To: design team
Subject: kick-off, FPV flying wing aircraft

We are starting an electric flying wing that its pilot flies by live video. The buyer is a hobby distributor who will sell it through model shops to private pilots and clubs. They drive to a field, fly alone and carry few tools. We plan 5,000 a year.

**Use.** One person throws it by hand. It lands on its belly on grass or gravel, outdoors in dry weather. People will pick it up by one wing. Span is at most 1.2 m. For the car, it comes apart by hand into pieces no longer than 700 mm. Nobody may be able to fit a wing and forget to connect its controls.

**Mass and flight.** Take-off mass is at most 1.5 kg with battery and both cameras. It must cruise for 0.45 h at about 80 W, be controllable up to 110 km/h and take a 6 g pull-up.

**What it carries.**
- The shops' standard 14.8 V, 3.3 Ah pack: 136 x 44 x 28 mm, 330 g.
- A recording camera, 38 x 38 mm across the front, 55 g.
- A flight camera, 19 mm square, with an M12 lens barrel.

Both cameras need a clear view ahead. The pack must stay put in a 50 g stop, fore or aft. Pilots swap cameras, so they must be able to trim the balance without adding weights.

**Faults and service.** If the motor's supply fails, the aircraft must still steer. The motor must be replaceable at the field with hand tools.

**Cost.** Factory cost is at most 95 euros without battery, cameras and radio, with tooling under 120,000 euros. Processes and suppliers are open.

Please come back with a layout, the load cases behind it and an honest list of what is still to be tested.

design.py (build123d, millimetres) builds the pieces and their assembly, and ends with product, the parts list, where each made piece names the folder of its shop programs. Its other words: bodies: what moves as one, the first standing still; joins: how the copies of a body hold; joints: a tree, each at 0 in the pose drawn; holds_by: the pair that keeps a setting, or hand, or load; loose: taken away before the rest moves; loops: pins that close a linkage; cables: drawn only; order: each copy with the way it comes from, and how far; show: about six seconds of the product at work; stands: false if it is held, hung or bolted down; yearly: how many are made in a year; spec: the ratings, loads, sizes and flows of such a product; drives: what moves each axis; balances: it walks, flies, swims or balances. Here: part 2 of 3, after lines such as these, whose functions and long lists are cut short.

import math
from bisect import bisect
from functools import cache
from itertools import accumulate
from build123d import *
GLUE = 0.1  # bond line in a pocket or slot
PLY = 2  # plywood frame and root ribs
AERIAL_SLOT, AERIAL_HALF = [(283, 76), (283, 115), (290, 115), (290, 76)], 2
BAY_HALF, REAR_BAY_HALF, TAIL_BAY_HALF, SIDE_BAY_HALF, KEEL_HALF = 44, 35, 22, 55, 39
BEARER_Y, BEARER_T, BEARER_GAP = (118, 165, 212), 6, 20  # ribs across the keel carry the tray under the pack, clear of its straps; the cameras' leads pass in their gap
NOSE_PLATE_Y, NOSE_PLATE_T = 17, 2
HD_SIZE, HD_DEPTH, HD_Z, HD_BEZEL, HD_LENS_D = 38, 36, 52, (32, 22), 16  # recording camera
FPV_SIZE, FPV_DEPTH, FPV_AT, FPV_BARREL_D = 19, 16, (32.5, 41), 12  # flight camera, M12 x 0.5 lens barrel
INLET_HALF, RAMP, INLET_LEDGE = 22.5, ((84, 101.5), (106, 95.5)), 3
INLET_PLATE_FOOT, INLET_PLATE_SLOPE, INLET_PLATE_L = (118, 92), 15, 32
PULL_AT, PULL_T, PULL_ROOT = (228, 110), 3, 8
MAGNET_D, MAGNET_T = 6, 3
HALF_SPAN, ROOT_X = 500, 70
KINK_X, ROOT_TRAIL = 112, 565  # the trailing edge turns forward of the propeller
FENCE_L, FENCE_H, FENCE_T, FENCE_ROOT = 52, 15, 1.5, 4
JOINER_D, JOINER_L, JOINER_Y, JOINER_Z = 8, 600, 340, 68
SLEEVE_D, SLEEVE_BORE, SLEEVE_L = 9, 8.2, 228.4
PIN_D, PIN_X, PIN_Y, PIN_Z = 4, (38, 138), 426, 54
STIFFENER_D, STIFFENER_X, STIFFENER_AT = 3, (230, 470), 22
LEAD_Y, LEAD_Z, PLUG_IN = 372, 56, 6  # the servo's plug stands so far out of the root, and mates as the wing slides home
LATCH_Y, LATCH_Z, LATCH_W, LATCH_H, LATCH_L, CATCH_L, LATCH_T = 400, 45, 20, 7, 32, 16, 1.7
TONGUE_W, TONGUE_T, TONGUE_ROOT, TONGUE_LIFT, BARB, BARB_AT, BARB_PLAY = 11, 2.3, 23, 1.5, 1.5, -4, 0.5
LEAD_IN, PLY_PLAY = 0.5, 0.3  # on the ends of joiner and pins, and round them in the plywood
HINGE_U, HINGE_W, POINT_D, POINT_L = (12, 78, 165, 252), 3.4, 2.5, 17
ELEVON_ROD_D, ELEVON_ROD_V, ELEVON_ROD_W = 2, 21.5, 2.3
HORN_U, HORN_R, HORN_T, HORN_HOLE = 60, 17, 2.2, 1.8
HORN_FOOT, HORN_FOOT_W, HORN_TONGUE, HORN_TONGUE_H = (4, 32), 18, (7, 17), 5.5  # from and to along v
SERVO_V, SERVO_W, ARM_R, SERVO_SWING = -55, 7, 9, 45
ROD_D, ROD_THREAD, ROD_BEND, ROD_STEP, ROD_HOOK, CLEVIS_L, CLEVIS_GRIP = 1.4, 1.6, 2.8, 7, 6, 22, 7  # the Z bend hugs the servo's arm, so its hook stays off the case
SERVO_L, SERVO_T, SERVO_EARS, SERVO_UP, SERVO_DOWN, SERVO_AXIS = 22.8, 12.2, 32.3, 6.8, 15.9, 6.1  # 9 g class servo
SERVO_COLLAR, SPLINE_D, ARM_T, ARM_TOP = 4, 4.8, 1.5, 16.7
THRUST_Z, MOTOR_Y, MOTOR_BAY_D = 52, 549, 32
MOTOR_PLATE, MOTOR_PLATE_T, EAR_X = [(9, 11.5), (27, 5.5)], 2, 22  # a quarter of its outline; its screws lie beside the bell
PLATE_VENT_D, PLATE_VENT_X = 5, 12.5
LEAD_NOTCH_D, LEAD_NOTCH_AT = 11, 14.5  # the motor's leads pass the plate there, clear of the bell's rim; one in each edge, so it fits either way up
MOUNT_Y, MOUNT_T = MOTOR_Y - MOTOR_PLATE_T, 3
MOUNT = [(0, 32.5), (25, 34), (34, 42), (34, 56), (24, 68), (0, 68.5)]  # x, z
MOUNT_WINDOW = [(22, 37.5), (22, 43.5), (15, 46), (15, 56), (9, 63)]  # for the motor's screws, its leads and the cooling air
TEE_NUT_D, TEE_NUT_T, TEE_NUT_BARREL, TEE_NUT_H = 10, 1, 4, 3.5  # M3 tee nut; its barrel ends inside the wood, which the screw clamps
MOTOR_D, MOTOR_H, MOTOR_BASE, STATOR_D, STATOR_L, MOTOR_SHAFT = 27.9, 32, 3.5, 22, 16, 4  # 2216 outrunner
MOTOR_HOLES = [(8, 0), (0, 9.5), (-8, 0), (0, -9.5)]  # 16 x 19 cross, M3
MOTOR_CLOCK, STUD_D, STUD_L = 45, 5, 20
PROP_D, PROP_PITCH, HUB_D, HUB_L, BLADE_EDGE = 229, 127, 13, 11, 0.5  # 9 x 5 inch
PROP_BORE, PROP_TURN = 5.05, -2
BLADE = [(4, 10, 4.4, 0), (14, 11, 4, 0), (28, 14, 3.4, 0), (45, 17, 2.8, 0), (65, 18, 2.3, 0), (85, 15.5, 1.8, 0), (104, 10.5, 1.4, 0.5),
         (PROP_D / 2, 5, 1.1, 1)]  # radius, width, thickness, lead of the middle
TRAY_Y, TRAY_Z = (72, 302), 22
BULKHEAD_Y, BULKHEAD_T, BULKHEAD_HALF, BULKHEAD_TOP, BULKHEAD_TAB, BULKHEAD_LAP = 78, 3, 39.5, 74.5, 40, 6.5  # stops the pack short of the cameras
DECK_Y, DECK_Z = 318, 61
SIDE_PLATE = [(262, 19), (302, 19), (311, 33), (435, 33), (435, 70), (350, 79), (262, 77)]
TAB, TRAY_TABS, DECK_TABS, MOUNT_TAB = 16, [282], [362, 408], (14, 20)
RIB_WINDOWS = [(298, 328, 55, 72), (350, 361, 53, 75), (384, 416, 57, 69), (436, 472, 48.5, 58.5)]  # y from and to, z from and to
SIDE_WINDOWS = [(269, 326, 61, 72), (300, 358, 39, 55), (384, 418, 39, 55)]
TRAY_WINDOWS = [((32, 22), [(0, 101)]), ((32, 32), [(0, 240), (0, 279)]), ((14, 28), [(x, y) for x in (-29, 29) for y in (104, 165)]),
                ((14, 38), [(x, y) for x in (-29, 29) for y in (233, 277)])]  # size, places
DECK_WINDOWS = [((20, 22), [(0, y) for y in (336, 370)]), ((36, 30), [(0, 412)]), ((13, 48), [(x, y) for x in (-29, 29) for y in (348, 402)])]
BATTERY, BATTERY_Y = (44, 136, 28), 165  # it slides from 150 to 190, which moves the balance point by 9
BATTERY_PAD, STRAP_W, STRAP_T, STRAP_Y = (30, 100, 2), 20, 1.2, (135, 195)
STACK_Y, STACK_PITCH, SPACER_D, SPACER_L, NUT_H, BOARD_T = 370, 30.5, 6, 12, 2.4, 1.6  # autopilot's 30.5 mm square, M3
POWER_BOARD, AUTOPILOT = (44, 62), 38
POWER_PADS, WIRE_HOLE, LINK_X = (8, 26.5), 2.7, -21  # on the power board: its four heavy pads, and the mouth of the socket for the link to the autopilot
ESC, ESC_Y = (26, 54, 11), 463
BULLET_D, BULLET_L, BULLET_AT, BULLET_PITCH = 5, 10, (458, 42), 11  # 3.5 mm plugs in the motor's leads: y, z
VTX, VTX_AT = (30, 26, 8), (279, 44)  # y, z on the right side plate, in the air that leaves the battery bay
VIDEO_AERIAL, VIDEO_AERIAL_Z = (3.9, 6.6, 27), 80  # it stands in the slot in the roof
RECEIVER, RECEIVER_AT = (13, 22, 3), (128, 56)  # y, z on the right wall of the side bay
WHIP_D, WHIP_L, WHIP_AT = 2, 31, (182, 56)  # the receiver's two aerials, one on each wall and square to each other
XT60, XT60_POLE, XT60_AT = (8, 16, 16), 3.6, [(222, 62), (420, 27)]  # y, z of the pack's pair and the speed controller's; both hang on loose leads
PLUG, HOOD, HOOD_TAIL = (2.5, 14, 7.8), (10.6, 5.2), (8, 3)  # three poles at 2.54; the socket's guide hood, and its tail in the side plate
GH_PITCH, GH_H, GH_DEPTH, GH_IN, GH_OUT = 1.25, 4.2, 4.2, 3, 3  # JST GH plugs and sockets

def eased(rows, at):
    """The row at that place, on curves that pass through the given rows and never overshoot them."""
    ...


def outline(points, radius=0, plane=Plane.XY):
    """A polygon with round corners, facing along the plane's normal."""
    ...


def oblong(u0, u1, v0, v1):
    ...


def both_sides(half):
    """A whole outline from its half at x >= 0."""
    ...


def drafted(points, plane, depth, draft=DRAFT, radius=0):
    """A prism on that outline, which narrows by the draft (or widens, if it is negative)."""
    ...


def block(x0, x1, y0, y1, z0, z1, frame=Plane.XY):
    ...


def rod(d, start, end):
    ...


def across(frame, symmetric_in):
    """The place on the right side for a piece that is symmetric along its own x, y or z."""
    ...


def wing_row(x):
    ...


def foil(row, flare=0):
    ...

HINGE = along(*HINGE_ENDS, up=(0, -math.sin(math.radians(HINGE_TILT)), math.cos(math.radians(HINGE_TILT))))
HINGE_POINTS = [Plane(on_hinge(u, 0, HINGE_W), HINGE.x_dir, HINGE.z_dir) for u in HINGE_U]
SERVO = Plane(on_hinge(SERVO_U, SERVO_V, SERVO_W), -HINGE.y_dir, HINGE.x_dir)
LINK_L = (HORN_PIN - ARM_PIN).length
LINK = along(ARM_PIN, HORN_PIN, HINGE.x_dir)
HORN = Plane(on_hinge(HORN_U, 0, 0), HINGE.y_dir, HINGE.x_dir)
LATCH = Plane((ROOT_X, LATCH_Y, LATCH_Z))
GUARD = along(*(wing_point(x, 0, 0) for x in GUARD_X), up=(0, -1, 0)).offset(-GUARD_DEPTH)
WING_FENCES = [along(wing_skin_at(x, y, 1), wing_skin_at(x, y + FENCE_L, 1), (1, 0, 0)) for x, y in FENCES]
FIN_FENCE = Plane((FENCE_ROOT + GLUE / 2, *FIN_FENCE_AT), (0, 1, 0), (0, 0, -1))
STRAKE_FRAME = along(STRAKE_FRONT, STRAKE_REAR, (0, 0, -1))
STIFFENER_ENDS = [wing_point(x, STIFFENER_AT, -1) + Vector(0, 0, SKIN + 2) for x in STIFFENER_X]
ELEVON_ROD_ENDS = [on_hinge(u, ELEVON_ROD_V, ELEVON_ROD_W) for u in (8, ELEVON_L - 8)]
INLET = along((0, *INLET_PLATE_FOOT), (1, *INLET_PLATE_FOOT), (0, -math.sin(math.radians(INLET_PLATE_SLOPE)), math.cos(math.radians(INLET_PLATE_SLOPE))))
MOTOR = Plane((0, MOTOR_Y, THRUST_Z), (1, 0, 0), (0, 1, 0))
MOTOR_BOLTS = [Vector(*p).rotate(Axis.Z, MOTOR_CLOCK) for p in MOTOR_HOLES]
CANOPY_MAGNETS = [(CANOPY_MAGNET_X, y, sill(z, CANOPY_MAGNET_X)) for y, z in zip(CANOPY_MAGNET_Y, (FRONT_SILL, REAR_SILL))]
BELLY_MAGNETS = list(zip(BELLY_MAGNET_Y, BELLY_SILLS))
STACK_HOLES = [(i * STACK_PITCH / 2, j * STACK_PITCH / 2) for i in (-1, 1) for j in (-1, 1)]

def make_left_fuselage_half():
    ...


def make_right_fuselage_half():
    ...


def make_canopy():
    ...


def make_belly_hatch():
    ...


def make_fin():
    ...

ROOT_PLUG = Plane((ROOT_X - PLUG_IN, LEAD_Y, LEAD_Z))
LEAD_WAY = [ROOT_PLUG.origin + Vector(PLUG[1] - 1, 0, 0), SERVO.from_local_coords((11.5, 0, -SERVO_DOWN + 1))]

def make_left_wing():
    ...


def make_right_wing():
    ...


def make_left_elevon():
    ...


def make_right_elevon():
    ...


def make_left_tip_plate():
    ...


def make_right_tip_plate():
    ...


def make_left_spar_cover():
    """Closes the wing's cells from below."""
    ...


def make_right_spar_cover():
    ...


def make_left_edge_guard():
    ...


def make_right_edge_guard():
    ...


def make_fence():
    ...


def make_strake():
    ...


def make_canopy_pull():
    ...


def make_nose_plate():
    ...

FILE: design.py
def make_inlet_plate():
    with BuildPart() as plate:
        with BuildSketch():
            RectangleRounded(2 * INLET_HALF, INLET_PLATE_L - 0.5, 2, align=(Align.CENTER, Align.MIN))
        extrude(amount=FENCE_T)
    return plate.part


def make_horn():
    """x aft of the hinge, y above it.."""
    (front, rear), (first, last), pin = HORN_FOOT, HORN_TONGUE, HINGE_W - HORN_R
    with BuildPart() as horn:
        with BuildSketch(Plane.XY.offset(-HORN_T / 2)):
            add(outline([(first, HORN_TONGUE_H), (first, 0.5), (front + 0.5, 0.5), (front + 0.5, -0.8), (-2.4, pin + 1.6), (1.8, pin - 2.2), (ELEVON_ROD_V, -5), (rear - 1, -0.8), (rear - 1, 0.5),
                         (last, 0.5), (last, HORN_TONGUE_H)]))
            with Locations((0, pin)):
                Circle(3)
                Circle(HORN_HOLE / 2, mode=Mode.SUBTRACT)
        extrude(amount=HORN_T)
        with BuildSketch():  # the foot, which is glued to the foam and the stiffener
            add(outline(oblong(front, rear, -0.2, 1.2)))
        extrude(amount=HORN_FOOT_W / 2, both=True, taper=1)
    return horn.part


def make_wing_latch():
    """A sprung tongue between two rails: about 6 N on its button lifts the barb out of the catch.."""
    low, high, side = LATCH_T + 0.1, LATCH_T + 0.1 + TONGUE_T, LATCH_W / 2 - GLUE
    with BuildPart() as latch:
        with BuildSketch(Plane.XY.offset(low)):
            add(outline(oblong(0.4, LATCH_L, -side, side)))
            add(outline(oblong(-1, TONGUE_ROOT, -TONGUE_W / 2 - 1.8, TONGUE_W / 2 + 1.8), 0.8), mode=Mode.SUBTRACT)
            add(outline(oblong(BARB_AT - 7, TONGUE_ROOT + 2, -TONGUE_W / 2, TONGUE_W / 2), 1.5))
        extrude(amount=TONGUE_T)
        for k in (-1, 1):
            add(drafted(oblong(0.4, LATCH_L, *sorted((k * side, k * (side - LATCH_T)))), Plane.XY.offset(high), LATCH_H - high, 1))
        add(drafted([(BARB_AT, low), (BARB_AT, low - BARB - 0.1), (BARB_AT - 1, low - BARB - 0.1), (BARB_AT - 5.5, low)], Plane.XZ.offset(-3), 6, 0))
        with BuildSketch(Plane.XY.offset(low)):
            with Locations((5, 0)):
                Circle(3)
        extrude(amount=-1.3, taper=5)
    return latch.part


def make_latch_catch():
    """A channel with a window for the barb.."""
    side = LATCH_W / 2
    with BuildPart() as catch:
        with BuildSketch():
            add(outline(oblong(-CATCH_L, -0.3, -side, side)))
        extrude(amount=LATCH_H, taper=0.6)
        channel = drafted(oblong(LATCH_T - CATCH_L, 3, LATCH_T - side, side - LATCH_T), Plane.XY.offset(LATCH_T), LATCH_H, -1)
        add(channel.fillet(0.8, channel.edges()), mode=Mode.SUBTRACT)
        add(block(BARB_AT - 6.5, BARB_AT + BARB_PLAY, -3.5, 3.5, -1, LATCH_T + 1), mode=Mode.SUBTRACT)
        add(drafted([(-2, LATCH_T + 0.2), (0.4, LATCH_T - 1), (0.4, LATCH_T + 0.2)], Plane.XZ.offset(-TONGUE_W / 2 - 1), TONGUE_W + 2, 0), mode=Mode.SUBTRACT)  # lead-in for the tongue
    return catch.part


# ======== Plywood ========

def make_root_rib():
    """x aft and y up, as on the wing."""
    x, y0, z0, _, z1 = wing_row(ROOT_X + PLY / 2)
    with BuildPart() as rib:
        with BuildSketch():
            add(Plane.YZ.to_local_coords(Face(foil((0, y0, z0, wing_row(x)[3], z1)))))
            add(outline(oblong(ROOT_TRAIL - 0.5, 600, 0, 100)), mode=Mode.SUBTRACT)
            with Locations((JOINER_Y, JOINER_Z)):
                Circle((JOINER_D + PLY_PLAY) / 2, mode=Mode.SUBTRACT)
            with Locations((PIN_Y, PIN_Z)):
                Circle((PIN_D + PLY_PLAY) / 2, mode=Mode.SUBTRACT)
            with Locations((LEAD_Y, LEAD_Z)):  # it places the servo's plug to the joiner and the pin
                Rectangle(PLUG[2] + 2 * GLUE, PLUG[0] + 2 * GLUE, mode=Mode.SUBTRACT)
            for window in RIB_WINDOWS:
                add(outline(oblong(*window), 4.5), mode=Mode.SUBTRACT)
            add(outline(oblong(LATCH_Y - LATCH_W / 2 - GLUE, LATCH_Y + LATCH_W / 2 + GLUE, 30, LATCH_Z + LATCH_H + GLUE)), mode=Mode.SUBTRACT)
            stop = LATCH_Z + LATCH_T + 0.1 + TONGUE_T + TONGUE_LIFT  # keeps a thumb from overbending the latch's tongue
            add(outline(oblong(LATCH_Y - TONGUE_W / 2, LATCH_Y + TONGUE_W / 2, stop, LATCH_Z + LATCH_H + 1)))
        extrude(amount=PLY, dir=(0, 0, 1))
    return rib.part


def make_side_plate():
    with BuildPart() as plate:
        with BuildSketch():
            add(outline(SIDE_PLATE, 4))
            for d, place in ((JOINER_D + PLY_PLAY, (JOINER_Y, JOINER_Z)), (PIN_D + PLY_PLAY, (PIN_Y, PIN_Z))):
                with Locations(place):
                    Circle(d / 2, mode=Mode.SUBTRACT)
            with Locations((LEAD_Y, LEAD_Z)):  # it places the servo's socket to the joiner and the pin
                Rectangle(*(size + 2 * GLUE for size in HOOD_TAIL), mode=Mode.SUBTRACT)
            with Locations(*[(y, TRAY_Z + PLY / 2) for y in TRAY_TABS], *[(y, DECK_Z + PLY / 2) for y in DECK_TABS]):
                Rectangle(TAB + 0.2, PLY + 0.2, mode=Mode.SUBTRACT)
            for window in SIDE_WINDOWS:
                add(outline(oblong(*window), 5), mode=Mode.SUBTRACT)
        extrude(amount=PLY)
    return plate.part


def make_battery_tray():
    inner, step = BAY_HALF - PLY - GLUE, SIDE_PLATE[0][0] - 0.5
    with BuildPart() as tray:
        with BuildSketch():
            add(outline(both_sides([(BAY_HALF - GLUE / 2, TRAY_Y[0]), (BAY_HALF - GLUE / 2, step), (inner, step), (inner, TRAY_Y[1])])))
            with Locations(*[(0, y) for y in TRAY_TABS]):
                Rectangle(2 * BAY_HALF - GLUE, TAB)
            with Locations(*[(k * (BATTERY[0] / 2 + 1), y) for k in (-1, 1) for y in STRAP_Y]):
                RectangleRounded(4, STRAP_W + 2, 1.5, mode=Mode.SUBTRACT)
            with Locations((0, BULKHEAD_Y + BULKHEAD_T / 2)):
                Rectangle(BULKHEAD_TAB + 0.4, BULKHEAD_T + 0.2, mode=Mode.SUBTRACT)
            for size, places in TRAY_WINDOWS:
                with Locations(*places):
                    RectangleRounded(*size, 5, mode=Mode.SUBTRACT)
        extrude(amount=PLY)
    return tray.part


def make_bulkhead():
    """It stands in grooves in the foam and a slot in the tray, under the canopy's lip, and lifts out to free the recording camera."""
    top = TRAY_Z + PLY
    with BuildPart() as bulkhead:
        with BuildSketch():
            add(outline(both_sides([(BULKHEAD_TAB / 2 - 1, TRAY_Z - 2), (BULKHEAD_TAB / 2, TRAY_Z), (BULKHEAD_TAB / 2, top), (BULKHEAD_HALF, top), (BULKHEAD_HALF, BULKHEAD_TOP - 8), (BULKHEAD_HALF - 8, BULKHEAD_TOP)])))
            with Locations((0, BULKHEAD_TOP - 11)):
                SlotOverall(BULKHEAD_TAB, 14, mode=Mode.SUBTRACT)  # finger hold, and air for the camera
        extrude(amount=BULKHEAD_T)
    return bulkhead.part


def make_deck():
    inner, rear, mount = BAY_HALF - PLY - GLUE, SIDE_PLATE[3][0] - 3, MOUNT_Y - MOUNT_T
    with BuildPart() as deck:
        with BuildSketch():
            add(outline(both_sides([(inner, DECK_Y), (inner, rear), (REAR_BAY_HALF - 3, rear), (TAIL_BAY_HALF - 1, 488), (TAIL_BAY_HALF - 1, mount), (MOUNT_TAB[1], mount),
                                    (MOUNT_TAB[1], MOUNT_Y - 0.3), (MOUNT_TAB[0], MOUNT_Y - 0.3), (MOUNT_TAB[0], mount), (11, mount), (11, 505)])))
            with Locations(*[(0, y) for y in DECK_TABS]):
                Rectangle(2 * BAY_HALF - GLUE, TAB)
            with Locations(*[(x, STACK_Y + y) for x, y in STACK_HOLES]):
                Circle(1.7, mode=Mode.SUBTRACT)
            for size, places in DECK_WINDOWS:
                with Locations(*places):
                    RectangleRounded(*size, 5, mode=Mode.SUBTRACT)
        extrude(amount=PLY)
    return deck.part


def make_motor_mount():
    with BuildPart() as mount:
        with BuildSketch():
            add(outline(both_sides(MOUNT)))
            add(outline(both_sides(MOUNT_WINDOW), 3), mode=Mode.SUBTRACT)
            with Locations((-EAR_X, THRUST_Z), (EAR_X, THRUST_Z)):
                Circle(TEE_NUT_BARREL / 2 + 0.1, mode=Mode.SUBTRACT)
            with Locations(*[(k * sum(MOUNT_TAB) / 2, DECK_Z + PLY / 2) for k in (-1, 1)]):
                Rectangle(MOUNT_TAB[1] - MOUNT_TAB[0] + 0.2, PLY + 0.2, mode=Mode.SUBTRACT)
        extrude(amount=MOUNT_T)
    return mount.part


# ======== Sheet metal, wire and circuit board ========

def make_motor_plate():
    """Comes off with the motor, by two screws that are reached from behind."""
    with BuildPart() as plate:
        with BuildSketch():
            add(outline(both_sides([*((x, -y) for x, y in MOTOR_PLATE), *MOTOR_PLATE[::-1]]), 4))
            with GridLocations(0, 2 * LEAD_NOTCH_AT, 1, 2):
                Circle(LEAD_NOTCH_D / 2, mode=Mode.SUBTRACT)
            fillet(vertices().filter_by_position(Axis.X, -LEAD_NOTCH_D / 2, LEAD_NOTCH_D / 2), 1)
            Circle(3.3, mode=Mode.SUBTRACT)  # clears the clip on the motor's shaft
            with Locations(*MOTOR_BOLTS, (-EAR_X, 0), (EAR_X, 0)):
                Circle(1.7, mode=Mode.SUBTRACT)
            with GridLocations(2 * PLATE_VENT_X, 0, 2, 1):
                Circle(PLATE_VENT_D / 2, mode=Mode.SUBTRACT)
        extrude(amount=MOTOR_PLATE_T)
    return plate.part


ROD_END, ROD_THREAD_L = round(LINK_L) - CLEVIS_L + CLEVIS_GRIP, 10


def make_pushrod():
    """A Z bend for the servo's arm, and a thread for the clevis."""
    with BuildPart() as pushrod:
        with BuildLine(Plane.XZ) as path:
            FilletPolyline((-ROD_HOOK, -ROD_STEP), (0, -ROD_STEP), (0, 0), (ROD_END, 0), radius=ROD_BEND)
        with BuildSketch(Plane((-ROD_HOOK, 0, -ROD_STEP), z_dir=(1, 0, 0))):
            Circle(ROD_D / 2)
        sweep(path=path.line)
        add(rod(ROD_THREAD, (ROD_END - ROD_THREAD_L, 0, 0), (ROD_END, 0, 0)))
    return pushrod.part


def make_power_board():
    with BuildPart() as board:
        with BuildSketch():
            RectangleRounded(*POWER_BOARD, 3)
            with Locations(*STACK_HOLES):
                Circle(1.6, mode=Mode.SUBTRACT)
            with GridLocations(2 * POWER_PADS[0], 2 * POWER_PADS[1], 2, 2):
                Circle(WIRE_HOLE / 2, mode=Mode.SUBTRACT)
        extrude(amount=BOARD_T)
    return board.part


# ======== Bought parts ========

UP = (Align.CENTER, Align.CENTER, Align.MIN)
BEARING_D, BEARING_W, BEARINGS_AT, TUBE_D, TUBE_L = 9, 4, (0.5, 21), 11, 25  # 684 ball bearings in the motor's tube


def tube(outer, inner, length, lead_in=0):
    with BuildPart() as ring:
        with BuildSketch():
            Circle(outer / 2)
            if inner:
                Circle(inner / 2, mode=Mode.SUBTRACT)
        extrude(amount=length)
        if lead_in:
            chamfer([face.outer_wire().edge() for face in ring.faces().filter_by(Axis.Z)], lead_in)
    return ring.part


def make_motor_base():
    with BuildPart() as base:
        with BuildSketch():
            Circle(12.8)
            with PolarLocations(12.8, 4, 45):
                Circle(5.4, mode=Mode.SUBTRACT)
            with Locations(*MOTOR_HOLES):
                Circle(1.5, mode=Mode.SUBTRACT)
        extrude(amount=MOTOR_BASE)
        Cylinder(TUBE_D / 2, TUBE_L, align=UP)
        Hole(3.7)
        with Locations((0, 0, 0), (0, 0, BEARINGS_AT[1] + BEARING_W + 0.5)):
            Cylinder(BEARING_D / 2, 2 * (BEARING_W + 0.5), mode=Mode.SUBTRACT)
    return base.part


def make_motor_stator():
    with BuildPart() as stator:
        with Locations((0, 0, 14.8)):
            Cylinder(STATOR_D / 2, STATOR_L)
            Cylinder(STATOR_D / 2 - 1, STATOR_L + 4.6)  # the coils stand out at both ends
            Hole(TUBE_D / 2)
            with PolarLocations(STATOR_D / 2 - 1, 12):
                Box(6, 0.9, MOTOR_H, mode=Mode.SUBTRACT)
    return stator.part


def make_motor_bell():
    with BuildPart() as bell:
        with BuildSketch(Plane.XY.offset(MOTOR_BASE + 0.5)):
            Circle(MOTOR_D / 2)
            Circle(MOTOR_D / 2 - 1, mode=Mode.SUBTRACT)
        extrude(amount=22)
        with PolarLocations(12.2, 14), Locations((0, 0, 14.8)):
            Box(1.9, 4, STATOR_L)  # magnets
        with BuildSketch(Plane.XY.offset(26)):
            Circle(MOTOR_D / 2)
            with PolarLocations(9.8, 6, 30):
                RectangleRounded(4, 6, 1.5, mode=Mode.SUBTRACT)
        extrude(amount=2)
        chamfer(bell.edges().group_by(Axis.Z)[-1].sort_by(SortBy.LENGTH)[-1], 0.8)
        for d, low, high in ((HUB_D, 28, MOTOR_H), (MOTOR_SHAFT, -0.3, 27), (5.6, TUBE_L, 27), (5.6, -0.3, BEARINGS_AT[0]), (STUD_D, MOTOR_H, MOTOR_H + STUD_L)):
            add(rod(d, (0, 0, low), (0, 0, high)))  # knurled propeller seat, shaft, its shoulder and its clip, stud
        chamfer(bell.edges().group_by(Axis.Z)[-1], 0.5)
    return bell.part


def blade_rows():
    """Radius, width, thickness, the slope of the chord (which keeps the pitch from 40 mm outward) and lead."""
    rows = [eased(BLADE, r) for r in (4, 10, 17, 25, 35, 47, 60, 74, 88, 99, 108, PROP_D / 2)]
    return [(r, w, t, PROP_PITCH / (2 * math.pi * max(r, 40)) * min(1, 0.45 + r / 72), lead) for r, w, t, lead in rows]


def blade_section(r, width, thick, slope, lead):
    """The flat face looks aft (+z) and the leading edge to -y."""
    spots = [(-0.5, 0), (-0.4, 0.6), (-0.15, 1), (0.2, 0.7), (0.5, 0)]
    face, back = ([Vector(r, u * width - lead, slope * (u * width - lead) + side * (BLADE_EDGE / 2 + share * bulge * (thick - BLADE_EDGE))) for u, bulge in spots] for side, share in ((1, 0.15), (-1, 0.85)))
    places = [u for u, _ in spots]
    return Wire([Edge.make_spline(face, parameters=places), Edge.make_line(face[-1], back[-1]), Edge.make_spline(back[::-1], parameters=[-u for u in places[::-1]]), Edge.make_line(back[0], face[0])])


def make_propeller():
    blade = Solid.make_loft([blade_section(*row) for row in blade_rows()])
    with BuildPart() as propeller:
        with BuildSketch():
            Circle(HUB_D / 2)
        extrude(amount=HUB_L / 2, both=True, taper=1)
        add([blade, blade.rotate(Axis.Z, 180)])
        Hole(PROP_BORE / 2)
    return propeller.part


def make_servo_case():
    middle = SERVO_AXIS - SERVO_L / 2
    with BuildPart() as case:
        with BuildSketch(Plane.XY.offset(-SERVO_DOWN)):
            with Locations((middle, 0)):
                RectangleRounded(SERVO_L, SERVO_T, 0.6)
        extrude(amount=SERVO_UP + SERVO_DOWN)
        with BuildSketch():
            with Locations((middle, 0)):
                RectangleRounded(SERVO_EARS, SERVO_T, 1)
                with GridLocations(27.8, 0, 2, 1):
                    Circle(1, mode=Mode.SUBTRACT)
        extrude(amount=2.5)
        with BuildSketch(Plane.XY.offset(SERVO_UP)):
            Circle(5.8)
            with Locations((-6.6, 0)):
                Circle(2.8)
        extrude(amount=SERVO_COLLAR)
        with Locations((0, 0, SERVO_UP + SERVO_COLLAR)):
            Hole(SPLINE_D / 2 + 0.05, 4)
    return case.part


def make_servo_output():
    """The splined shaft with the arm that is screwed onto it."""
    with BuildPart() as output:
        add(rod(SPLINE_D, (0, 0, SERVO_UP + 0.1), (0, 0, ARM_TOP)))
        add(rod(SPLINE_D + 2.4, (0, 0, SERVO_UP + SERVO_COLLAR + 0.3), (0, 0, ARM_TOP)))
        with BuildSketch(Plane.XY.offset(ARM_TOP - ARM_T)):
            add(outline([(-3, 0), (3, 0), (2.2, ARM_R), (-2.2, ARM_R)]))
            with Locations((0, ARM_R)):
                Circle(2.2)
            with Locations((0, ARM_R), (0, ARM_R - 2.5)):
                Circle(ROD_D / 2 + 0.05, mode=Mode.SUBTRACT)
        extrude(amount=ARM_T)
        add(rod(3.6, (0, 0, ARM_TOP), (0, 0, ARM_TOP + 1)))
    return output.part


def make_hinge_point(fork):
    """One half of a pinned hinge, with its pin along x. Without the barbs on its shank."""
    r, eye, way = POINT_D / 2, 0.7, -1 if fork else 1
    with BuildPart() as half:
        with BuildSketch(Plane.YZ):
            with Locations((way * r, 0)):
                SlotOverall(4 * r - 0.7, POINT_D - 0.7)
        extrude(amount=eye + 0.15 if fork else eye / 2, both=True)
        add(rod(POINT_D, (0, way * (r + 0.3), 0), (0, way * POINT_L, 0)))
        if fork:
            add(block(-eye / 2 - 0.05, eye / 2 + 0.05, -r, r, -r, r), mode=Mode.SUBTRACT)
        add(rod(eye if fork else eye + 0.05, (-r + 0.2, 0, 0), (r - 0.2, 0, 0)), mode=Mode.ADD if fork else Mode.SUBTRACT)
    return half.part


def make_clevis():
    """Its pin lies on the origin, and its barrel toward -x."""
    with BuildPart() as clevis:
        add(rod(4.4, (-CLEVIS_L, 0, 0), (-12, 0, 0)))
        with BuildSketch():
            with Locations((-5.5, 0)):
                SlotOverall(16, 4.5)
        extrude(amount=HORN_T / 2 + 1.1, both=True)
        add(block(-11, 4, -3, 3, -HORN_T / 2 - 0.1, HORN_T / 2 + 0.1), mode=Mode.SUBTRACT)
        Cylinder(HORN_HOLE / 2 - 0.1, HORN_T + 1)
        add(rod(ROD_THREAD, (-CLEVIS_L, 0, 0), (-12, 0, 0)), mode=Mode.SUBTRACT)
    return clevis.part


def make_recording_camera():
    """Looks along +z from its front face on z = 0; y is up."""
    with BuildPart() as camera:
        with BuildSketch():
            RectangleRounded(HD_SIZE, HD_SIZE, 4)
        extrude(amount=-HD_DEPTH)
        with BuildSketch():
            RectangleRounded(*HD_BEZEL, 3)
        extrude(amount=NOSE_PLATE_T + 2.5)
        with BuildSketch(Plane.XY.offset(NOSE_PLATE_T + 1)):
            RectangleRounded(HD_BEZEL[0] - 5, HD_BEZEL[1] - 4, 1.5)
        extrude(amount=2, mode=Mode.SUBTRACT)
    return camera.part


def make_lens(d):
    with BuildPart() as lens:
        with BuildSketch(Plane.XZ):
            with BuildLine():
                Polyline((0, d / 8), (0, 0), (d / 2, 0), (d / 2, 0.3))
                RadiusArc((d / 2, 0.3), (0, d / 8), -1.3 * d)
            make_face()
        revolve(axis=Axis.Z)
    return lens.part


def make_flight_camera():
    with BuildPart() as camera:
        with BuildSketch():
            RectangleRounded(FPV_SIZE, FPV_SIZE, 2)
        extrude(amount=-FPV_DEPTH)
        Cylinder(FPV_BARREL_D / 2, NOSE_PLATE_T + 2.5, align=UP)
    return camera.part


def cased(size, radius):
    with BuildPart() as case:
        Box(*size, align=UP)
        fillet(case.edges().filter_by(Axis.Y), radius)
    return case.part


def make_battery_strap():
    """Round the battery, through the tray's slots and under the tray."""
    high = BATTERY[2] + BATTERY_PAD[2] + PLY
    with BuildPart() as strap:
        with BuildSketch(Plane.XZ):
            with Locations((0, high / 2)):
                RectangleRounded(BATTERY[0] + 2 * STRAP_T, high + 2 * STRAP_T, STRAP_T + 0.5)
                RectangleRounded(BATTERY[0], high, 0.5, mode=Mode.SUBTRACT)
        extrude(amount=STRAP_W / 2, both=True)
    return strap.part


def make_speed_controller():
    with BuildPart() as controller:
        add(cased(ESC, 3))
        with Locations((0, -6, ESC[2])):
            with GridLocations(3.5, 0, 5, 1):
                Box(1.6, 30, 2, mode=Mode.SUBTRACT)  # fins of the heat spreader
    return controller.part


def make_video_transmitter():
    with BuildPart() as transmitter:
        add(cased(VTX, 1))
        with Locations((0, 0, VTX[2])):
            with GridLocations(3.5, 0, 5, 1):
                Box(1.6, VTX[1], 5, mode=Mode.SUBTRACT)
    return transmitter.part


def make_video_aerial():
    with BuildPart() as aerial:
        with BuildSketch():
            RectangleRounded(*VIDEO_AERIAL[:2], 1.2)
        extrude(amount=VIDEO_AERIAL[2])
        fillet(aerial.edges().group_by(Axis.Z)[-1], 1)
    return aerial.part


def make_receiver_aerial():
    """A sleeved whip along y, on a strip of foam tape."""
    with BuildPart() as aerial:
        Box(2 * WHIP_D, WHIP_L - 6, 0.6, align=UP)
        add(rod(WHIP_D, (0, -WHIP_L / 2, WHIP_D / 2 + 0.4), (0, WHIP_L / 2, WHIP_D / 2 + 0.4)))
    return aerial.part


HEADER_X, HEADER_Y, PIN_PITCH, PIN_SIDE = 15.5, 4.5, 2.54, 0.64


def pins(size, length):
    """Three square pins along +x, in a plug's frame."""
    return [block(-0.5, length, k * PIN_PITCH - size / 2, k * PIN_PITCH + size / 2, -size / 2, size / 2) for k in (-1, 0, 1)]


HEADERS = [Plane((i * HEADER_X, j * HEADER_Y, BOARD_T + PLUG[0] / 2), (i, 0, 0), (0, 0, 1)) for i in (1, -1) for j in (1, -1)]


def keyed(w, h, cut):
    """A plug's section, with two corners cut so that it goes in one way only."""
    return [(-w / 2, -h / 2), (w / 2, -h / 2), (w / 2, h / 2 - cut), (w / 2 - cut, h / 2), (cut - w / 2, h / 2), (-w / 2, h / 2 - cut)]


def gh_plug(poles, less=0):
    """The socket's mouth lies on y = 0 and looks along +y; the board lies on z = 0."""
    with BuildPart() as plug:
        add(drafted(keyed(GH_PITCH * (poles + 1) - less, GH_H - 1.2 - less, 0.6), Plane((0, GH_OUT, GH_H / 2), (1, 0, 0), (0, -1, 0)), GH_IN + GH_OUT, 0))
    return plug.part


def gh_socket(poles):
    half = GH_PITCH * (poles + 1) / 2 + 1
    with BuildPart() as socket:
        add(block(-half, half, -GH_DEPTH, 0, 0, GH_H))
        add(gh_plug(poles, 0.04), mode=Mode.SUBTRACT)
    return socket.part


VIDEO_SOCKETS = [Pos(x, AUTOPILOT / 2 - 0.2, BOARD_T) for x in (7.5, 0, -7.5)]  # flight camera, recording camera, video transmitter
LINK_SOCKETS = [Pos(LINK_X, 0, BOARD_T) * Rot(0, 0, 90), Pos(-6, 0.2 - AUTOPILOT / 2, BOARD_T) * Rot(0, 0, 180)]  # on the power board, on the autopilot


def make_autopilot():
    with BuildPart() as autopilot:
        with BuildSketch():
            RectangleRounded(AUTOPILOT, AUTOPILOT, 3)
            with Locations(*STACK_HOLES):
                Circle(1.6, mode=Mode.SUBTRACT)
        extrude(amount=BOARD_T)
        for x, y, size in ((0, 0, (10, 10, 1.4)), (-6, -9, (3, 3, 1)), (6, -8, (2.5, 2.5, 1)), (0, 9.5, (5, 5, 3)), (6, -15.5, (9, 7, 3.2))):
            with Locations((x, y, BOARD_T)):
                Box(*size, align=UP)  # controller, gyro, barometer, regulator, USB socket
        add([*(place * gh_socket(3) for place in VIDEO_SOCKETS), LINK_SOCKETS[1] * gh_socket(6)])
        for header in HEADERS:
            add([block(-2.5, 0, -PLUG[2] / 2, PLUG[2] / 2, -PLUG[0] / 2, PLUG[0] / 2, header), *(header * pin for pin in pins(PIN_SIDE, 6))])
    return autopilot.part


def make_servo_plug():
    """Three poles; it mates on x = 0."""
    with BuildPart() as plug:
        add(block(0, PLUG[1], -PLUG[2] / 2, PLUG[2] / 2, -PLUG[0] / 2, PLUG[0] / 2))
        chamfer(plug.edges().filter_by(Axis.X).group_by(Axis.Z)[0], 0.5)
        add(pins(PIN_SIDE - 0.04, 7), mode=Mode.SUBTRACT)
    return plug.part


def make_servo_socket():
    """Its shoulder bears on the side plate, and its flared hood takes the plug 2 mm before the pins do."""
    shoulder, mouth = BAY_HALF - ROOT_PLUG.origin.X, PLUG_IN - 0.4
    bore = oblong(-PLUG[2] / 2 - 0.15, PLUG[2] / 2 + 0.15, -PLUG[0] / 2 - 0.15, PLUG[0] / 2 + 0.15)
    with BuildPart() as socket:
        for (w, h), start, end in ((HOOD, shoulder, mouth), (HOOD_TAIL, shoulder - PLY - 1, shoulder)):
            add(block(start, end, -w / 2, w / 2, -h / 2, h / 2))
        add(drafted(bore, Plane.YZ, PLUG_IN, 0), mode=Mode.SUBTRACT)
        add(drafted(bore, Plane.YZ.offset(mouth - 1.2), 1.3, -35), mode=Mode.SUBTRACT)
        add(pins(PIN_SIDE, mouth - 2))
    return socket.part


def make_xt60(socket):
    """The halves meet on y = 0; each has a sheath to grip."""
    with BuildPart() as half:
        add(drafted(keyed(XT60[0], XT60[2], 2), Plane.XZ.offset(-XT60[1] * socket), XT60[1], 0))
        add(drafted(keyed(XT60[0] - 2 - 0.04 * socket, XT60[2] - 2 - 0.04 * socket, 2), Plane.XZ.offset(-7), 7, 0), mode=Mode.SUBTRACT if socket else Mode.ADD)
    return half.part


def make_bullet(socket):
    """A 3.5 mm plug or socket in its sleeve; they meet on z = 0."""
    with BuildPart() as bullet:
        add(rod(BULLET_D, (0, 0, 0), (0, 0, BULLET_L if socket else -BULLET_L)))
        add(rod(3.46 if socket else 3.5, (0, 0, 0), (0, 0, 6.5 if socket else 6)), mode=Mode.SUBTRACT if socket else Mode.ADD)
    return bullet.part


def make_tee_nut():
    """Its flange lies on z = 0, and its barrel goes into the wood below."""
    with BuildPart() as nut:
        Cylinder(TEE_NUT_D / 2, TEE_NUT_T, align=UP)  # without the four prongs that bite into the wood
        add(rod(TEE_NUT_BARREL, (0, 0, TEE_NUT_T - TEE_NUT_H), (0, 0, 0)))
        Hole(1.5)
    return nut.part


def make_screw(length, head_d, head_h, socket):
    """M3: ISO 4762 with a hexagon socket, ISO 7045 with a cross."""
    with BuildPart() as screw:
        Cylinder(head_d / 2, head_h, align=UP)
        fillet(screw.edges().group_by(Axis.Z)[-1], 0.3 if socket else 1.3)
        add(rod(3, (0, 0, -length), (0, 0, 0)))
        with BuildSketch(Plane.XY.offset(head_h)):
            if socket:
                RegularPolygon(1.25, 6, major_radius=False)
            else:
                Rectangle(2.8, 0.7)
                Rectangle(0.7, 2.8)
        extrude(amount=-1.4, mode=Mode.SUBTRACT)
    return screw.part


def make_nut(d, flats, high, collar=0):
    with BuildPart() as nut:
        with BuildSketch():
            RegularPolygon(flats / 2, 6, major_radius=False)
        extrude(amount=high)
        if collar:
            add(rod(flats - 0.6, (0, 0, high), (0, 0, high + collar)))
        Hole(d / 2)
    return nut.part


# ======== Places ========

def at(frame, x=0, y=0, z=0, turn=0):
    return frame.location * Location((x, y, z), (0, 0, turn))


def pair(frame, symmetric_in):
    return [frame.location, across(frame, symmetric_in).location]


def rods(start, end):
    """Left and right places of a rod that is drawn along z."""
    return pair(Plane(start, z_dir=Vector(end) - Vector(start)), "x")


length_of = lambda ends: round((ends[1] - ends[0]).length - 1)

hanging = lambda x, y, z: Plane((x, y, z), (1, 0, 0), (0, 0, -1))
facing = lambda x, z: Plane((x, NOSE_PLATE_Y + NOSE_PLATE_T, z), (1, 0, 0), (0, -1, 0))
TRAY_TOP = TRAY_Z + PLY
BOARD = hanging(0, STACK_Y, DECK_Z - NUT_H)
PILOT = BOARD.offset(BOARD_T + SPACER_L)
HEADER_Z = PILOT.origin.Z - BOARD_T - PLUG[0] / 2
PACK_Z = TRAY_TOP + BATTERY_PAD[2]
BULLETS = [Plane.YZ.location * Pos(BULLET_AT[0] + j * BULLET_PITCH, BULLET_AT[1]) for j in (-1, 0, 1)]
XT60_PAIRS = [Plane((0, *place), (0, 0, 1), (0, 1, 0)).location for place in XT60_AT]
TRANSMITTER = Plane((PLY - BAY_HALF, *VTX_AT), (0, 0, -1), (1, 0, 0))
RADIO = Plane((-SIDE_BAY_HALF, *RECEIVER_AT), (0, 0, -1), (1, 0, 0))
WHIPS = [Plane((k * SIDE_BAY_HALF, *WHIP_AT), (0, 0, k), (-k, 0, 0)).location * Rot(0, 0, -45) for k in (1, -1)]
VIDEO_AERIAL_AT = Vector(0, (AERIAL_SLOT[0][0] + AERIAL_SLOT[-1][0]) / 2, VIDEO_AERIAL_Z)
LINK_ENDS = [frame.location * place for frame, place in zip((BOARD, PILOT), LINK_SOCKETS)]
VIDEO_ENDS = [PILOT.location * place for place in VIDEO_SOCKETS]
PILOT_PLUGS = [PILOT.location * header.location for header in HEADERS]

if __name__ == "__main__":
    home = Location()
    fence, strake, magnet = make_fence(), make_strake(), tube(MAGNET_D, 0, MAGNET_T)
    rib, side_plate, horn, fork, eye = make_root_rib(), make_side_plate(), make_horn(), make_hinge_point(True), make_hinge_point(False)
    latch, catch, pushrod, clevis = make_wing_latch(), make_latch_catch(), make_pushrod(), make_clevis()
    servo_case, servo_output, plug, socket = make_servo_case(), make_servo_output(), make_servo_plug(), make_servo_socket()
    sleeve, pin = tube(SLEEVE_D, SLEEVE_BORE, SLEEVE_L), tube(PIN_D, 0, PIN_X[1] - PIN_X[0], LEAD_IN)
    stiffener, elevon_rod = tube(STIFFENER_D, 0, length_of(STIFFENER_ENDS)), tube(ELEVON_ROD_D, 0, length_of(ELEVON_ROD_ENDS))
    outer_ring, inner_ring = tube(BEARING_D, 5.7, BEARING_W), tube(5.6, MOTOR_SHAFT, BEARING_W)
    motor_screw, stack_screw, washer, nut = make_screw(6, 5.5, 3, True), make_screw(25, 5.6, 2.4, False), tube(7, 3.2, 0.5), make_nut(3, 5.5, NUT_H)
    lock_nut, stack_nut, tee_nut, spacer = make_nut(ROD_THREAD, 3.2, 1.3), make_nut(3, 5.5, NUT_H, 1.6), make_tee_nut(), tube(SPACER_D, 3.2, SPACER_L)
    strap, bullet_plug, bullet_socket = make_battery_strap(), make_bullet(False), make_bullet(True)
    supply_plug, supply_socket, link_plug, video_plug, whip = make_xt60(False), make_xt60(True), gh_plug(6), gh_plug(3), make_receiver_aerial()
    assembly = Compound(children=[
        home * make_right_fuselage_half(),  # Right fuselage half-1
        home * make_left_fuselage_half(),  # Left fuselage half-1
        home * make_canopy(),  # Canopy-1
        home * make_belly_hatch(),  # Belly hatch-1
        home * make_fin(),  # Fin-1
        home * make_left_wing(),  # Left wing-1
        home * make_right_wing(),  # Right wing-1
        home * make_left_elevon(),  # Left elevon-1
        home * make_right_elevon(),  # Right elevon-1
        home * make_left_tip_plate(),  # Left tip plate-1
        home * make_right_tip_plate(),  # Right tip plate-1
        home * make_left_spar_cover(),  # Left spar cover-1
        home * make_right_spar_cover(),  # Right spar cover-1
        GUARD.location * make_left_edge_guard(),  # Left edge guard-1
        across(GUARD, "x").location * make_right_edge_guard(),  # Right edge guard-1
        *[place * fence for frame in (*WING_FENCES, FIN_FENCE) for place in pair(frame, "z")],  # Fence
        *[place * strake for place in pair(STRAKE_FRAME, "z")],  # Strake
        Plane((0, *PULL_AT), (0, 1, 0), (1, 0, 0)).location * make_canopy_pull(),  # Canopy pull-1
        INLET.location * make_inlet_plate(),  # Inlet plate-1
        facing(0, 0).location * make_nose_plate(),  # Nose plate-1
        *[pair(frame, "x")[n] * fork for n in (0, 1) for frame in HINGE_POINTS],  # Hinge fork
        *[pair(frame, "x")[n] * eye for n in (0, 1) for frame in HINGE_POINTS],  # Hinge eye
        *[place * horn for place in pair(HORN, "z")],  # Horn
        *[place * pushrod for place in pair(LINK, "y")],  # Pushrod
        *[place * Pos(LINK_L, 0, 0) * clevis for place in pair(LINK, "y")],  # Clevis
        *[place * Pos(LINK_L - CLEVIS_L, 0, 0) * Rot(0, -90, 0) * lock_nut for place in pair(LINK, "y")],  # Clevis lock nut
        *[place * servo_case for place in pair(SERVO, "y")],  # Servo case
        *[place * servo_output for place in pair(SERVO, "x")],  # Servo output
        *[place * latch for place in pair(LATCH, "y")],  # Wing latch
        *[place * catch for place in pair(LATCH, "y")],  # Latch catch
        *[Plane.YZ.offset(x).location * rib for x in (ROOT_X, -ROOT_X - PLY)],  # Root rib
        *[Plane.YZ.offset(x).location * side_plate for x in (BAY_HALF - PLY, -BAY_HALF)],  # Side plate
        Pos(0, 0, TRAY_Z) * make_battery_tray(),  # Battery tray-1
        Plane.XZ.offset(-BULKHEAD_Y - BULKHEAD_T).location * make_bulkhead(),  # Bulkhead-1
        Pos(0, 0, DECK_Z) * make_deck(),  # Deck-1
        Plane.XZ.offset(-MOUNT_Y).location * make_motor_mount(),  # Motor mount-1
        *[at(Plane.XZ.offset(MOUNT_T - MOUNT_Y), x, THRUST_Z) * tee_nut for x in (EAR_X, -EAR_X)],  # Tee nut
        at(MOTOR, z=-MOTOR_PLATE_T) * make_motor_plate(),  # Motor plate-1
        at(Plane.YZ, JOINER_Y, JOINER_Z, -JOINER_L / 2) * tube(JOINER_D, JOINER_D - 2, JOINER_L, LEAD_IN),  # Joiner tube-1
        *[place * sleeve for place in rods((ROOT_X + PLY, JOINER_Y, JOINER_Z), (HALF_SPAN, JOINER_Y, JOINER_Z))],  # Joiner sleeve
        *[place * pin for place in rods(*((x, PIN_Y, PIN_Z) for x in PIN_X))],  # Rear pin
        *[place * Pos(0, 0, 0.5) * stiffener for place in rods(*STIFFENER_ENDS)],  # Wing stiffener
        *[place * Pos(0, 0, 0.5) * elevon_rod for place in rods(*ELEVON_ROD_ENDS)],  # Elevon stiffener
        *[Pos(k * x, y, z - MAGNET_T) * magnet for x, y, z in CANOPY_MAGNETS for k in (1, -1)],  # Magnet
        *[Pos(k * x, y, z) * magnet for x, y, z in CANOPY_MAGNETS for k in (1, -1)],  # Magnet
        *[Pos(0, y, z - low) * magnet for low in (0, MAGNET_T) for y, z in BELLY_MAGNETS],  # Magnet
        at(MOTOR, turn=MOTOR_CLOCK) * make_motor_base(),  # Motor base-1
        at(MOTOR) * make_motor_stator(),  # Motor stator-1
        *[at(MOTOR, z=z) * outer_ring for z in BEARINGS_AT],  # Motor bearing outer ring
        *[at(MOTOR, z=z) * inner_ring for z in BEARINGS_AT],  # Motor bearing inner ring
        at(MOTOR) * make_motor_bell(),  # Motor bell-1
        *[at(MOTOR, p.X, p.Y, -MOTOR_PLATE_T - 0.5) * washer for p in MOTOR_BOLTS],  # Motor washer
        *[at(MOTOR, p.X, p.Y, -MOTOR_PLATE_T - 0.5) * Rot(180, 0, 0) * motor_screw for p in MOTOR_BOLTS],  # Motor screw with thread lock
        *[at(MOTOR, x) * motor_screw for x in (EAR_X, -EAR_X)],  # Motor screw with thread lock
        *[place * bullet_plug for place in BULLETS],  # Motor lead plug
        *[place * bullet_socket for place in BULLETS],  # Motor lead socket
        at(MOTOR, z=MOTOR_H + HUB_L / 2, turn=PROP_TURN) * make_propeller(),  # Propeller-1
        at(MOTOR, z=MOTOR_H + HUB_L) * tube(10, 5.3, 1),  # Propeller washer-1
        at(MOTOR, z=MOTOR_H + HUB_L + 1) * make_nut(STUD_D, 8, 4.7, 1.5),  # Propeller nut-1
        at(facing(0, HD_Z)) * make_recording_camera(),  # Recording camera-1
        at(facing(0, HD_Z), z=NOSE_PLATE_T + 1) * make_lens(HD_LENS_D),  # Recording camera lens-1
        at(facing(*FPV_AT)) * make_flight_camera(),  # Flight camera-1
        at(facing(*FPV_AT), z=NOSE_PLATE_T + 2.5) * make_lens(FPV_BARREL_D - 1.5),  # Flight camera lens-1
        at(facing(*FPV_AT), z=NOSE_PLATE_T) * tube(FPV_BARREL_D + 3, FPV_BARREL_D, 2.5),  # Lens lock ring-1
        Pos(0, BATTERY_Y, PACK_Z) * cased(BATTERY, 3),  # Battery-1
        Pos(0, sum(STRAP_Y) / 2, TRAY_TOP) * cased(BATTERY_PAD, 0.3),  # Battery pad-1
        *[Pos(0, y, TRAY_Z) * strap for y in STRAP_Y],  # Battery strap
        *[place * supply_socket for place in XT60_PAIRS],  # Supply socket
        *[place * supply_plug for place in XT60_PAIRS],  # Supply plug
        Pos(VIDEO_AERIAL_AT) * make_video_aerial(),  # Video aerial-1
        at(TRANSMITTER) * make_video_transmitter(),  # Video transmitter-1
        at(hanging(0, ESC_Y, DECK_Z)) * make_speed_controller(),  # Speed controller-1
        at(RADIO) * cased(RECEIVER, 1),  # Receiver-1
        *[place * whip for place in WHIPS],  # Receiver aerial
        at(BOARD) * make_power_board(),  # Power board-1
        LINK_ENDS[0] * gh_socket(6),  # Link socket-1
        *[place * link_plug for place in LINK_ENDS],  # Link plug
        *[place * video_plug for place in VIDEO_ENDS],  # Video plug
        at(PILOT) * make_autopilot(),  # Autopilot-1
        *[Pos(x, STACK_Y + y, DECK_Z + PLY) * stack_screw for x, y in STACK_HOLES],  # Stack screw
        *[at(BOARD, x, y, -NUT_H) * nut for x, y in STACK_HOLES],  # Stud nut
        *[at(BOARD, x, y, BOARD_T) * spacer for x, y in STACK_HOLES],  # Stack spacer
        *[at(PILOT, x, y, BOARD_T) * stack_nut for x, y in STACK_HOLES],  # Stack nut
        *[place * plug for place in (*pair(ROOT_PLUG, "y"), *PILOT_PLUGS)],  # Servo plug
        *[place * socket for place in pair(ROOT_PLUG, "y")],  # Servo socket
    ])


# ======== The product ========

def made(folder, material, finish, **more):
    return {"folder": folder, "material": material, "finish": finish, **more}


def bought(name, material, finish, grams, **more):
    return {"bought": name, "material": material, "finish": finish, "grams": grams, **more}


def thread(male, d, pitch, start, end):
    return {"male": male, "d": d, "pitch": pitch, "from": list(start), "to": list(end)}


def copies(name, *numbers):
    return [f"{name}-{n}" for n in numbers]


def put(names, way=None, travel=40, **more):
    return {"put": [names] if isinstance(names, str) else names, **({"from": list(way), "travel": travel} if way else {}), **more}


def cable(d, colour, *stations):
    return {"d": d, "finish": f"{colour} rubber", "through": [["frame", list(place), list(way)] for place, way in stations]}


def lead(colours, *stations):
    """A flat lead of thin wires, side by side."""
    beside = lambda way: (Vector(way).cross(Z) if abs(Vector(way).normalized().Z) < 0.99 else Y).normalized() * WIRE_D
    return [cable(WIRE_D, colour, *((Vector(place) + beside(way) * (k - (len(colours) - 1) / 2), way) for place, way in stations)) for k, colour in enumerate(colours)]


WIRE_D, POWER_WIRE_D, MOTOR_WIRE_D, COAX_D = 1.1, 3.4, 2.4, 1.1  # over the insulation: 26, 14 and 16 AWG, and the aerials' coaxial leads
SERVO_WIRES, VIDEO_WIRES = ("brown", "red", "orange"), ("black", "red", "yellow")  # ground, supply, signal
WHITE, BLACK, CARBON = "#e9e7e3 plastic", "black plastic", "#1c1e20 plastic"
MOTOR_NAME = "brushless outrunner motor 2216, 1300 KV, 40 A, with two 684 ball bearings and a knurled seat on a left-hand M5 stud"
SERVO_NAME = "hobby servo micro 9 g class, digital, metal gears, potentiometer, 0.21 N m, 5 V"
HINGE_NAME = "pinned nylon hinge point 2.5 x 34, barbed"
HD_NAME, FPV_NAME = "action camera 38 mm cube, 5 V 2 W", "FPV camera 19 mm, M12 lens, 5 V 0.6 W"
X, Y, Z = Vector(1, 0, 0), Vector(0, 1, 0), Vector(0, 0, 1)
SIDES = [("left", "Left", 1, 1), ("right", "Right", 2, -1)]  # name, piece, copy, sign of x
sided = lambda v, k: Vector(k * Vector(v).X, Vector(v).Y, Vector(v).Z)
hinge_axis = lambda k: list(sided(HINGE.x_dir, k) * k)
hinges = lambda name, n: copies(name, *range((n - 1) * len(HINGE_U) + 1, n * len(HINGE_U) + 1))
HALVES = ["Left fuselage half-1", "Right fuselage half-1"]
MOTOR_FIXED = ["Motor base-1", "Motor stator-1", *copies("Motor bearing outer ring", 1, 2)]
MOTOR_TURNING = ["Motor bell-1", *copies("Motor bearing inner ring", 1, 2)]


def wing_steps(side, Side, n, k):
    down, aft, out = sided(-HINGE.z_dir, k), sided(HINGE.y_dir, k), X * k
    return [
        {"group": f"{side} elevon", "steps": [put(f"{Side} elevon-1"), put(f"Elevon stiffener-{n}", down), put(f"Horn-{n}", down),
                                              *(put(list(point), -aft) for point in zip(hinges("Hinge fork", n), hinges("Hinge eye", n)))]},
        {"group": f"{side} pushrod", "steps": [put(f"Pushrod-{n}"), put(f"Clevis lock nut-{n}", sided(LINK.x_dir, k)), put(f"Clevis-{n}", sided(LINK.x_dir, k))]},
        {"group": f"{side} wing", "steps": [
            put(f"{Side} wing-1"), put([f"Joiner sleeve-{n}", f"Wing stiffener-{n}", f"Wing latch-{n}", f"Rear pin-{n}", f"Servo plug-{n}"], -Z),
            put([f"Servo case-{n}", f"Servo output-{n}"], down), put(f"{Side} spar cover-1", -Z), put(f"Root rib-{n}", -out, 60), put(f"{Side} tip plate-1", out),
            put(f"{Side} edge guard-1", sided(GUARD.z_dir, k)), put(copies("Fence", n, n + 2), Z), put(f"@{side} elevon", aft, 90),
            put(f"@{side} pushrod", in_place="threaded")]}]  # the Z bend is threaded through the arm, then the clevis snaps over the horn


def servo_leads(k):
    """From the servo through the wing's cells to the plug in the root, and on from the socket there to the autopilot, with a loop of slack."""
    port = SERVO.from_local_coords((SERVO_AXIS, 0, 4 - SERVO_DOWN))
    way = (LEAD_WAY[0] - LEAD_WAY[1]).normalized()
    outer = [(port, SERVO.x_dir), (LEAD_WAY[1] + way * 4, way), (LEAD_WAY[0] - way * 12, way), (ROOT_PLUG.origin + X * PLUG[1], -X)]
    inner = [((BAY_HALF - PLY - 1, LEAD_Y, LEAD_Z), -X), ((31, LEAD_Y - 11, 56), -Y), ((34, LEAD_Y - 24, 49), (0.6, 0, -1)), ((38.5, LEAD_Y - 15, 42), Y),
             ((HEADER_X + PLUG[1], STACK_Y - HEADER_Y, HEADER_Z), -X)]
    return [wire for run in (outer, inner) for wire in lead(SERVO_WIRES, *((sided(p, k), sided(d, k)) for p, d in run))]


def power_leads(colour, k):
    """One pole: from the pack to its plug, on to the power board, and through the second plug to the speed controller."""
    (y0, z0), (y1, z1) = ((y + k * XT60_POLE, z) for y, z in XT60_AT)
    x, end, pack, pad = POWER_PADS[0] * k, XT60[1], BATTERY_Y + BATTERY[1] / 2, BOARD.origin.Z - BOARD_T - POWER_WIRE_D / 2
    runs = [[((3 * k - 4, pack, PACK_Z + 10), Y), ((k - 19, pack + 21 + 3 * k, 42 + k), (-11, 2, 5)), ((2 * k - 36, y0 + 19, 52 + k), (-1, -12, 7)), ((-end, y0, z0), X)],
            [((end, y0, z0), X), ((30 - 3 * k, 262 + 24 * k, z0 - 2 + k), (-2, 12, -1)), ((x, STACK_Y - POWER_PADS[1], pad), Y)],
            [((x, STACK_Y + POWER_PADS[1], pad), Y), ((-23, y1 + 4, 57), (-2, 1, -1)), ((-32, y1 + 5, 40), (1, -2, -8)), ((-end, y1, z1), X)],
            [((end, y1, z1), X), ((31, y1 - 7, 36), (1, -2, 3)), ((17 + 2 * k, 408 + 2 * k, 60 - k), (-8, 3, 4)), ((5 * k - 3, ESC_Y - ESC[1] / 2, pad), Y)]]
    return [cable(POWER_WIRE_D, colour, *run) for run in runs]


def motor_leads(colour, j):
    """One phase. Both leads loop forward over the belly hatch, where they unplug."""
    y, z, side = BULLET_AT[0] + j * BULLET_PITCH, BULLET_AT[1], 26 - 4 * j
    beside = lambda k: [((k * side, 484, z), -Y), ((k * side, y + side - BULLET_L, z), -Y), ((k * BULLET_L, y, z), -X * k)]
    x, low = 2.5 * j, THRUST_Z - 12.4
    return [cable(MOTOR_WIRE_D, colour, ((4 * j - 7, ESC_Y + ESC[1] / 2, DECK_Z - 7), Y), ((10 - j, 505 - 3 * j, z + 7), (4, 0, -1)), *beside(1)),
            cable(MOTOR_WIRE_D, colour, ((x, MOTOR_Y + MOTOR_BASE + 1, THRUST_Z - 9.5), (0, -1, -1)), ((x, MOUNT_Y, low), -Y), ((x, MOUNT_Y - 8, low), -Y), *beside(-1))]


def lead_end(socket):
    return (socket * Pos(0, GH_OUT, GH_H / 2)).position


def camera_lead(colours, start, socket):
    """Down the duct ahead of the bulkhead, and aft under the tray."""
    x, end, steep = start[0], lead_end(socket), (0, 0.2, -1)
    return lead(colours, (start, Y), ((x, 58, start[2] - 0.3), Y), ((x, 64, 35), steep), ((x * 0.9, 65, 26), steep), ((x * 0.8, 74, 18.5), Y), ((end.X, BEARER_Y[0] - BEARER_T, 16), Y),
                ((end.X, 298, 19), Y), ((end.X, 306.5, 25), (0, 0.7, 1)), ((end.X, 316, 34.5), (0, 1, 0.5)), (end, Y))


def aerial_leads():
    foot = [(whip * Pos(0, -WHIP_L / 2, WHIP_D / 2 + 0.4)).position for whip in WHIPS]
    way = [(whip * Pos(0, 1, 0)).position - whip.position for whip in WHIPS]
    front, rear = (RADIO.from_local_coords((3, k * RECEIVER[1] / 2, 1.5)) for k in (-1, 1))
    return [cable(COAX_D, "grey", (rear, Y), (foot[1], way[1])),
            cable(COAX_D, "grey", (front, -Y), ((-44, 110, 44), (1, 0, -1)), ((-29, 106, 25), (0.4, 0, -1)), ((-18, 106, 19.5), X), ((18, 106, 19.5), X), ((29, 106, 25), (0.4, 0, 1)),
                  ((46, 122, 44), (0.4, 1, 0.3)), (foot[0], way[0])),
            cable(COAX_D, "black", (TRANSMITTER.from_local_coords((-VTX[0] / 2, 7, 1.5)), Z), ((-22, VIDEO_AERIAL_AT.Y, 70), X), (VIDEO_AERIAL_AT, Z))]


product = {
    "name": "Rambler RS FPV flying wing aircraft",
    "yearly": 5000,
    "pieces": {
        **{name: made(name.lower().replace(" ", "_"), "foam", WHITE) for name in (
            "Left fuselage half", "Right fuselage half", "Canopy", "Belly hatch", "Fin", "Left wing", "Right wing", "Left elevon", "Right elevon",
            "Left tip plate", "Right tip plate", "Left spar cover", "Right spar cover")},
        **{name: made(name.lower().replace(" ", "_"), "plywood", "plywood") for name in ("Root rib", "Side plate", "Battery tray", "Bulkhead", "Deck", "Motor mount")},
        "Left edge guard": made("left_edge_guard", "PC", BLACK),
        "Right edge guard": made("right_edge_guard", "PC", BLACK),
        "Fence": made("fence", "PC", BLACK),
        "Strake": made("strake", "PC", BLACK),
        "Canopy pull": made("canopy_pull", "ASA", BLACK),
        "Inlet plate": made("inlet_plate", "PC", CARBON),
        "Nose plate": made("nose_plate", "PC", CARBON),
        "Horn": made("horn", "PA6", BLACK),
        "Wing latch": made("wing_latch", "PA6", BLACK),
        "Latch catch": made("latch_catch", "PA6", BLACK),
        "Motor plate": made("motor_plate", "aluminium 5052-H32", "aluminium"),
        "Pushrod": made("pushrod", "stainless spring steel 301", "stainless steel", threads=[thread(True, ROD_THREAD, 0.35, (ROD_END - ROD_THREAD_L, 0, 0), (ROD_END, 0, 0))]),
        "Power board": made("power_board", "FR4", "green"),
        "Propeller": bought("propeller 9 x 5 inch, two blades, balanced, 5 mm bore", "PA6-GF30", "#1d2c45 plastic", 11),
        "Hinge fork": bought(HINGE_NAME, "PA6", "white plastic", 0.1),
        "Hinge eye": bought(HINGE_NAME, "PA6", "white plastic", 0.1),
        "Clevis": bought("nylon snap clevis M1.6", "PA6", "white plastic", 0.3, flexible=True, threads=[thread(False, ROD_THREAD, 0.35, (-CLEVIS_L, 0, 0), (-12, 0, 0))]),
        "Clevis lock nut": {"bought": "ISO4032 M1.6"},
        "Servo case": bought(SERVO_NAME, "PA6-GF30", BLACK, 11),
        "Servo output": bought(SERVO_NAME, "PA6-GF30", "white plastic", 1),  # a metal shaft and a nylon arm as one
        "Joiner tube": bought("carbon fibre tube 8 x 6", "carbon fibre", CARBON, 20),
        "Joiner sleeve": bought("carbon fibre tube 9 x 8.2, roll-wrapped", "carbon fibre", CARBON, 3.9),
        "Rear pin": bought("carbon fibre rod 4", "carbon fibre", CARBON, 1.9),
        "Wing stiffener": bought("carbon fibre rod 3", "carbon fibre", CARBON, 2.7),
        "Elevon stiffener": bought("carbon fibre rod 2", "carbon fibre", CARBON, 1.2),
        "Magnet": {"bought": "MAGNET 6x3"},
        "Motor base": bought(MOTOR_NAME, "aluminium 7075", "black anodised", 7, threads=[thread(False, 3, 0.5, (*p, 0), (*p, MOTOR_BASE)) for p in MOTOR_HOLES]),
        "Motor stator": bought(MOTOR_NAME, "copper on silicon steel", "copper", 32),
        "Motor bearing outer ring": bought(MOTOR_NAME, "bearing steel", "steel", 0.7),
        "Motor bearing inner ring": bought(MOTOR_NAME, "bearing steel", "steel", 0.3),
        "Motor bell": bought(MOTOR_NAME, "aluminium and steel", "black anodised", 31, threads=[thread(True, STUD_D, 0.8, (0, 0, MOTOR_H), (0, 0, MOTOR_H + STUD_L))]),
        "Motor washer": {"bought": "ISO7089 M3"},
        "Motor screw with thread lock": {"bought": "ISO4762 M3x6"},
        "Tee nut": bought("tee nut M3 x 3.5, four prongs, steel", "mild steel", "zinc steel", 0.6, threads=[thread(False, 3, 0.5, (0, 0, TEE_NUT_T - TEE_NUT_H), (0, 0, TEE_NUT_T))]),
        "Motor lead plug": bought("bullet connector 3.5 mm, male, 45 A, in shrink sleeve", "brass", BLACK, 0.7),
        "Motor lead socket": bought("bullet connector 3.5 mm, female, 45 A, in shrink sleeve", "brass", BLACK, 0.6),
        "Propeller washer": {"bought": "ISO7089 M5"},
        "Propeller nut": bought("nylon-insert lock nut M5, left-hand thread", "mild steel", "zinc steel", 1.3, threads=[thread(False, STUD_D, 0.8, (0, 0, 0), (0, 0, 6.2))]),
        "Recording camera": bought(HD_NAME, "PC", BLACK, 55),
        "Recording camera lens": bought(HD_NAME, "glass", "#2a7a68 plastic", 1),
        "Flight camera": bought(FPV_NAME, "PC", BLACK, 7, threads=[thread(True, FPV_BARREL_D, 0.5, (0, 0, 0), (0, 0, NOSE_PLATE_T + 2.5))]),
        "Flight camera lens": bought(FPV_NAME, "glass", "#2a7a68 plastic", 0.5),
        "Lens lock ring": bought("lens lock nut M12 x 0.5", "aluminium", "black anodised", 0.4, threads=[thread(False, FPV_BARREL_D, 0.5, (0, 0, 0), (0, 0, 2.5))]),
        "Battery": bought("lithium polymer battery pack 4S 14.8 V 3.3 Ah, 30 C", "lithium polymer", "blue plastic", 330),  # no protection chip, as in all flight packs; without its balance lead
        "Battery pad": bought("self-adhesive hook-and-loop pad 30 x 100", "fabric", "black fabric", 2),  # both halves as one; 7 N a square centimetre hold the pack to 60 g fore and aft
        "Battery strap": bought("hook-and-loop strap 20 x 250", "fabric", "black fabric", 3),
        "Supply socket": bought("XT60 connector, male, 60 A", "PA6", "yellow plastic", 3.5),
        "Supply plug": bought("XT60 connector, female, 60 A", "PA6", "yellow plastic", 3.5),
        "Video transmitter": bought("video transmitter 5.8 GHz with heat sink, 7 to 26 V, 3 W", "aluminium", "grey anodised", 11),
        "Video aerial": bought("sleeved dipole aerial 5.8 GHz on a coaxial lead", "PA6", BLACK, 1),
        "Speed controller": bought("brushless speed controller 40 A, 4S, with 5 V 3 A regulator and low-voltage cut-off", "aluminium and FR4", "#b9bcc0 plastic", 38),
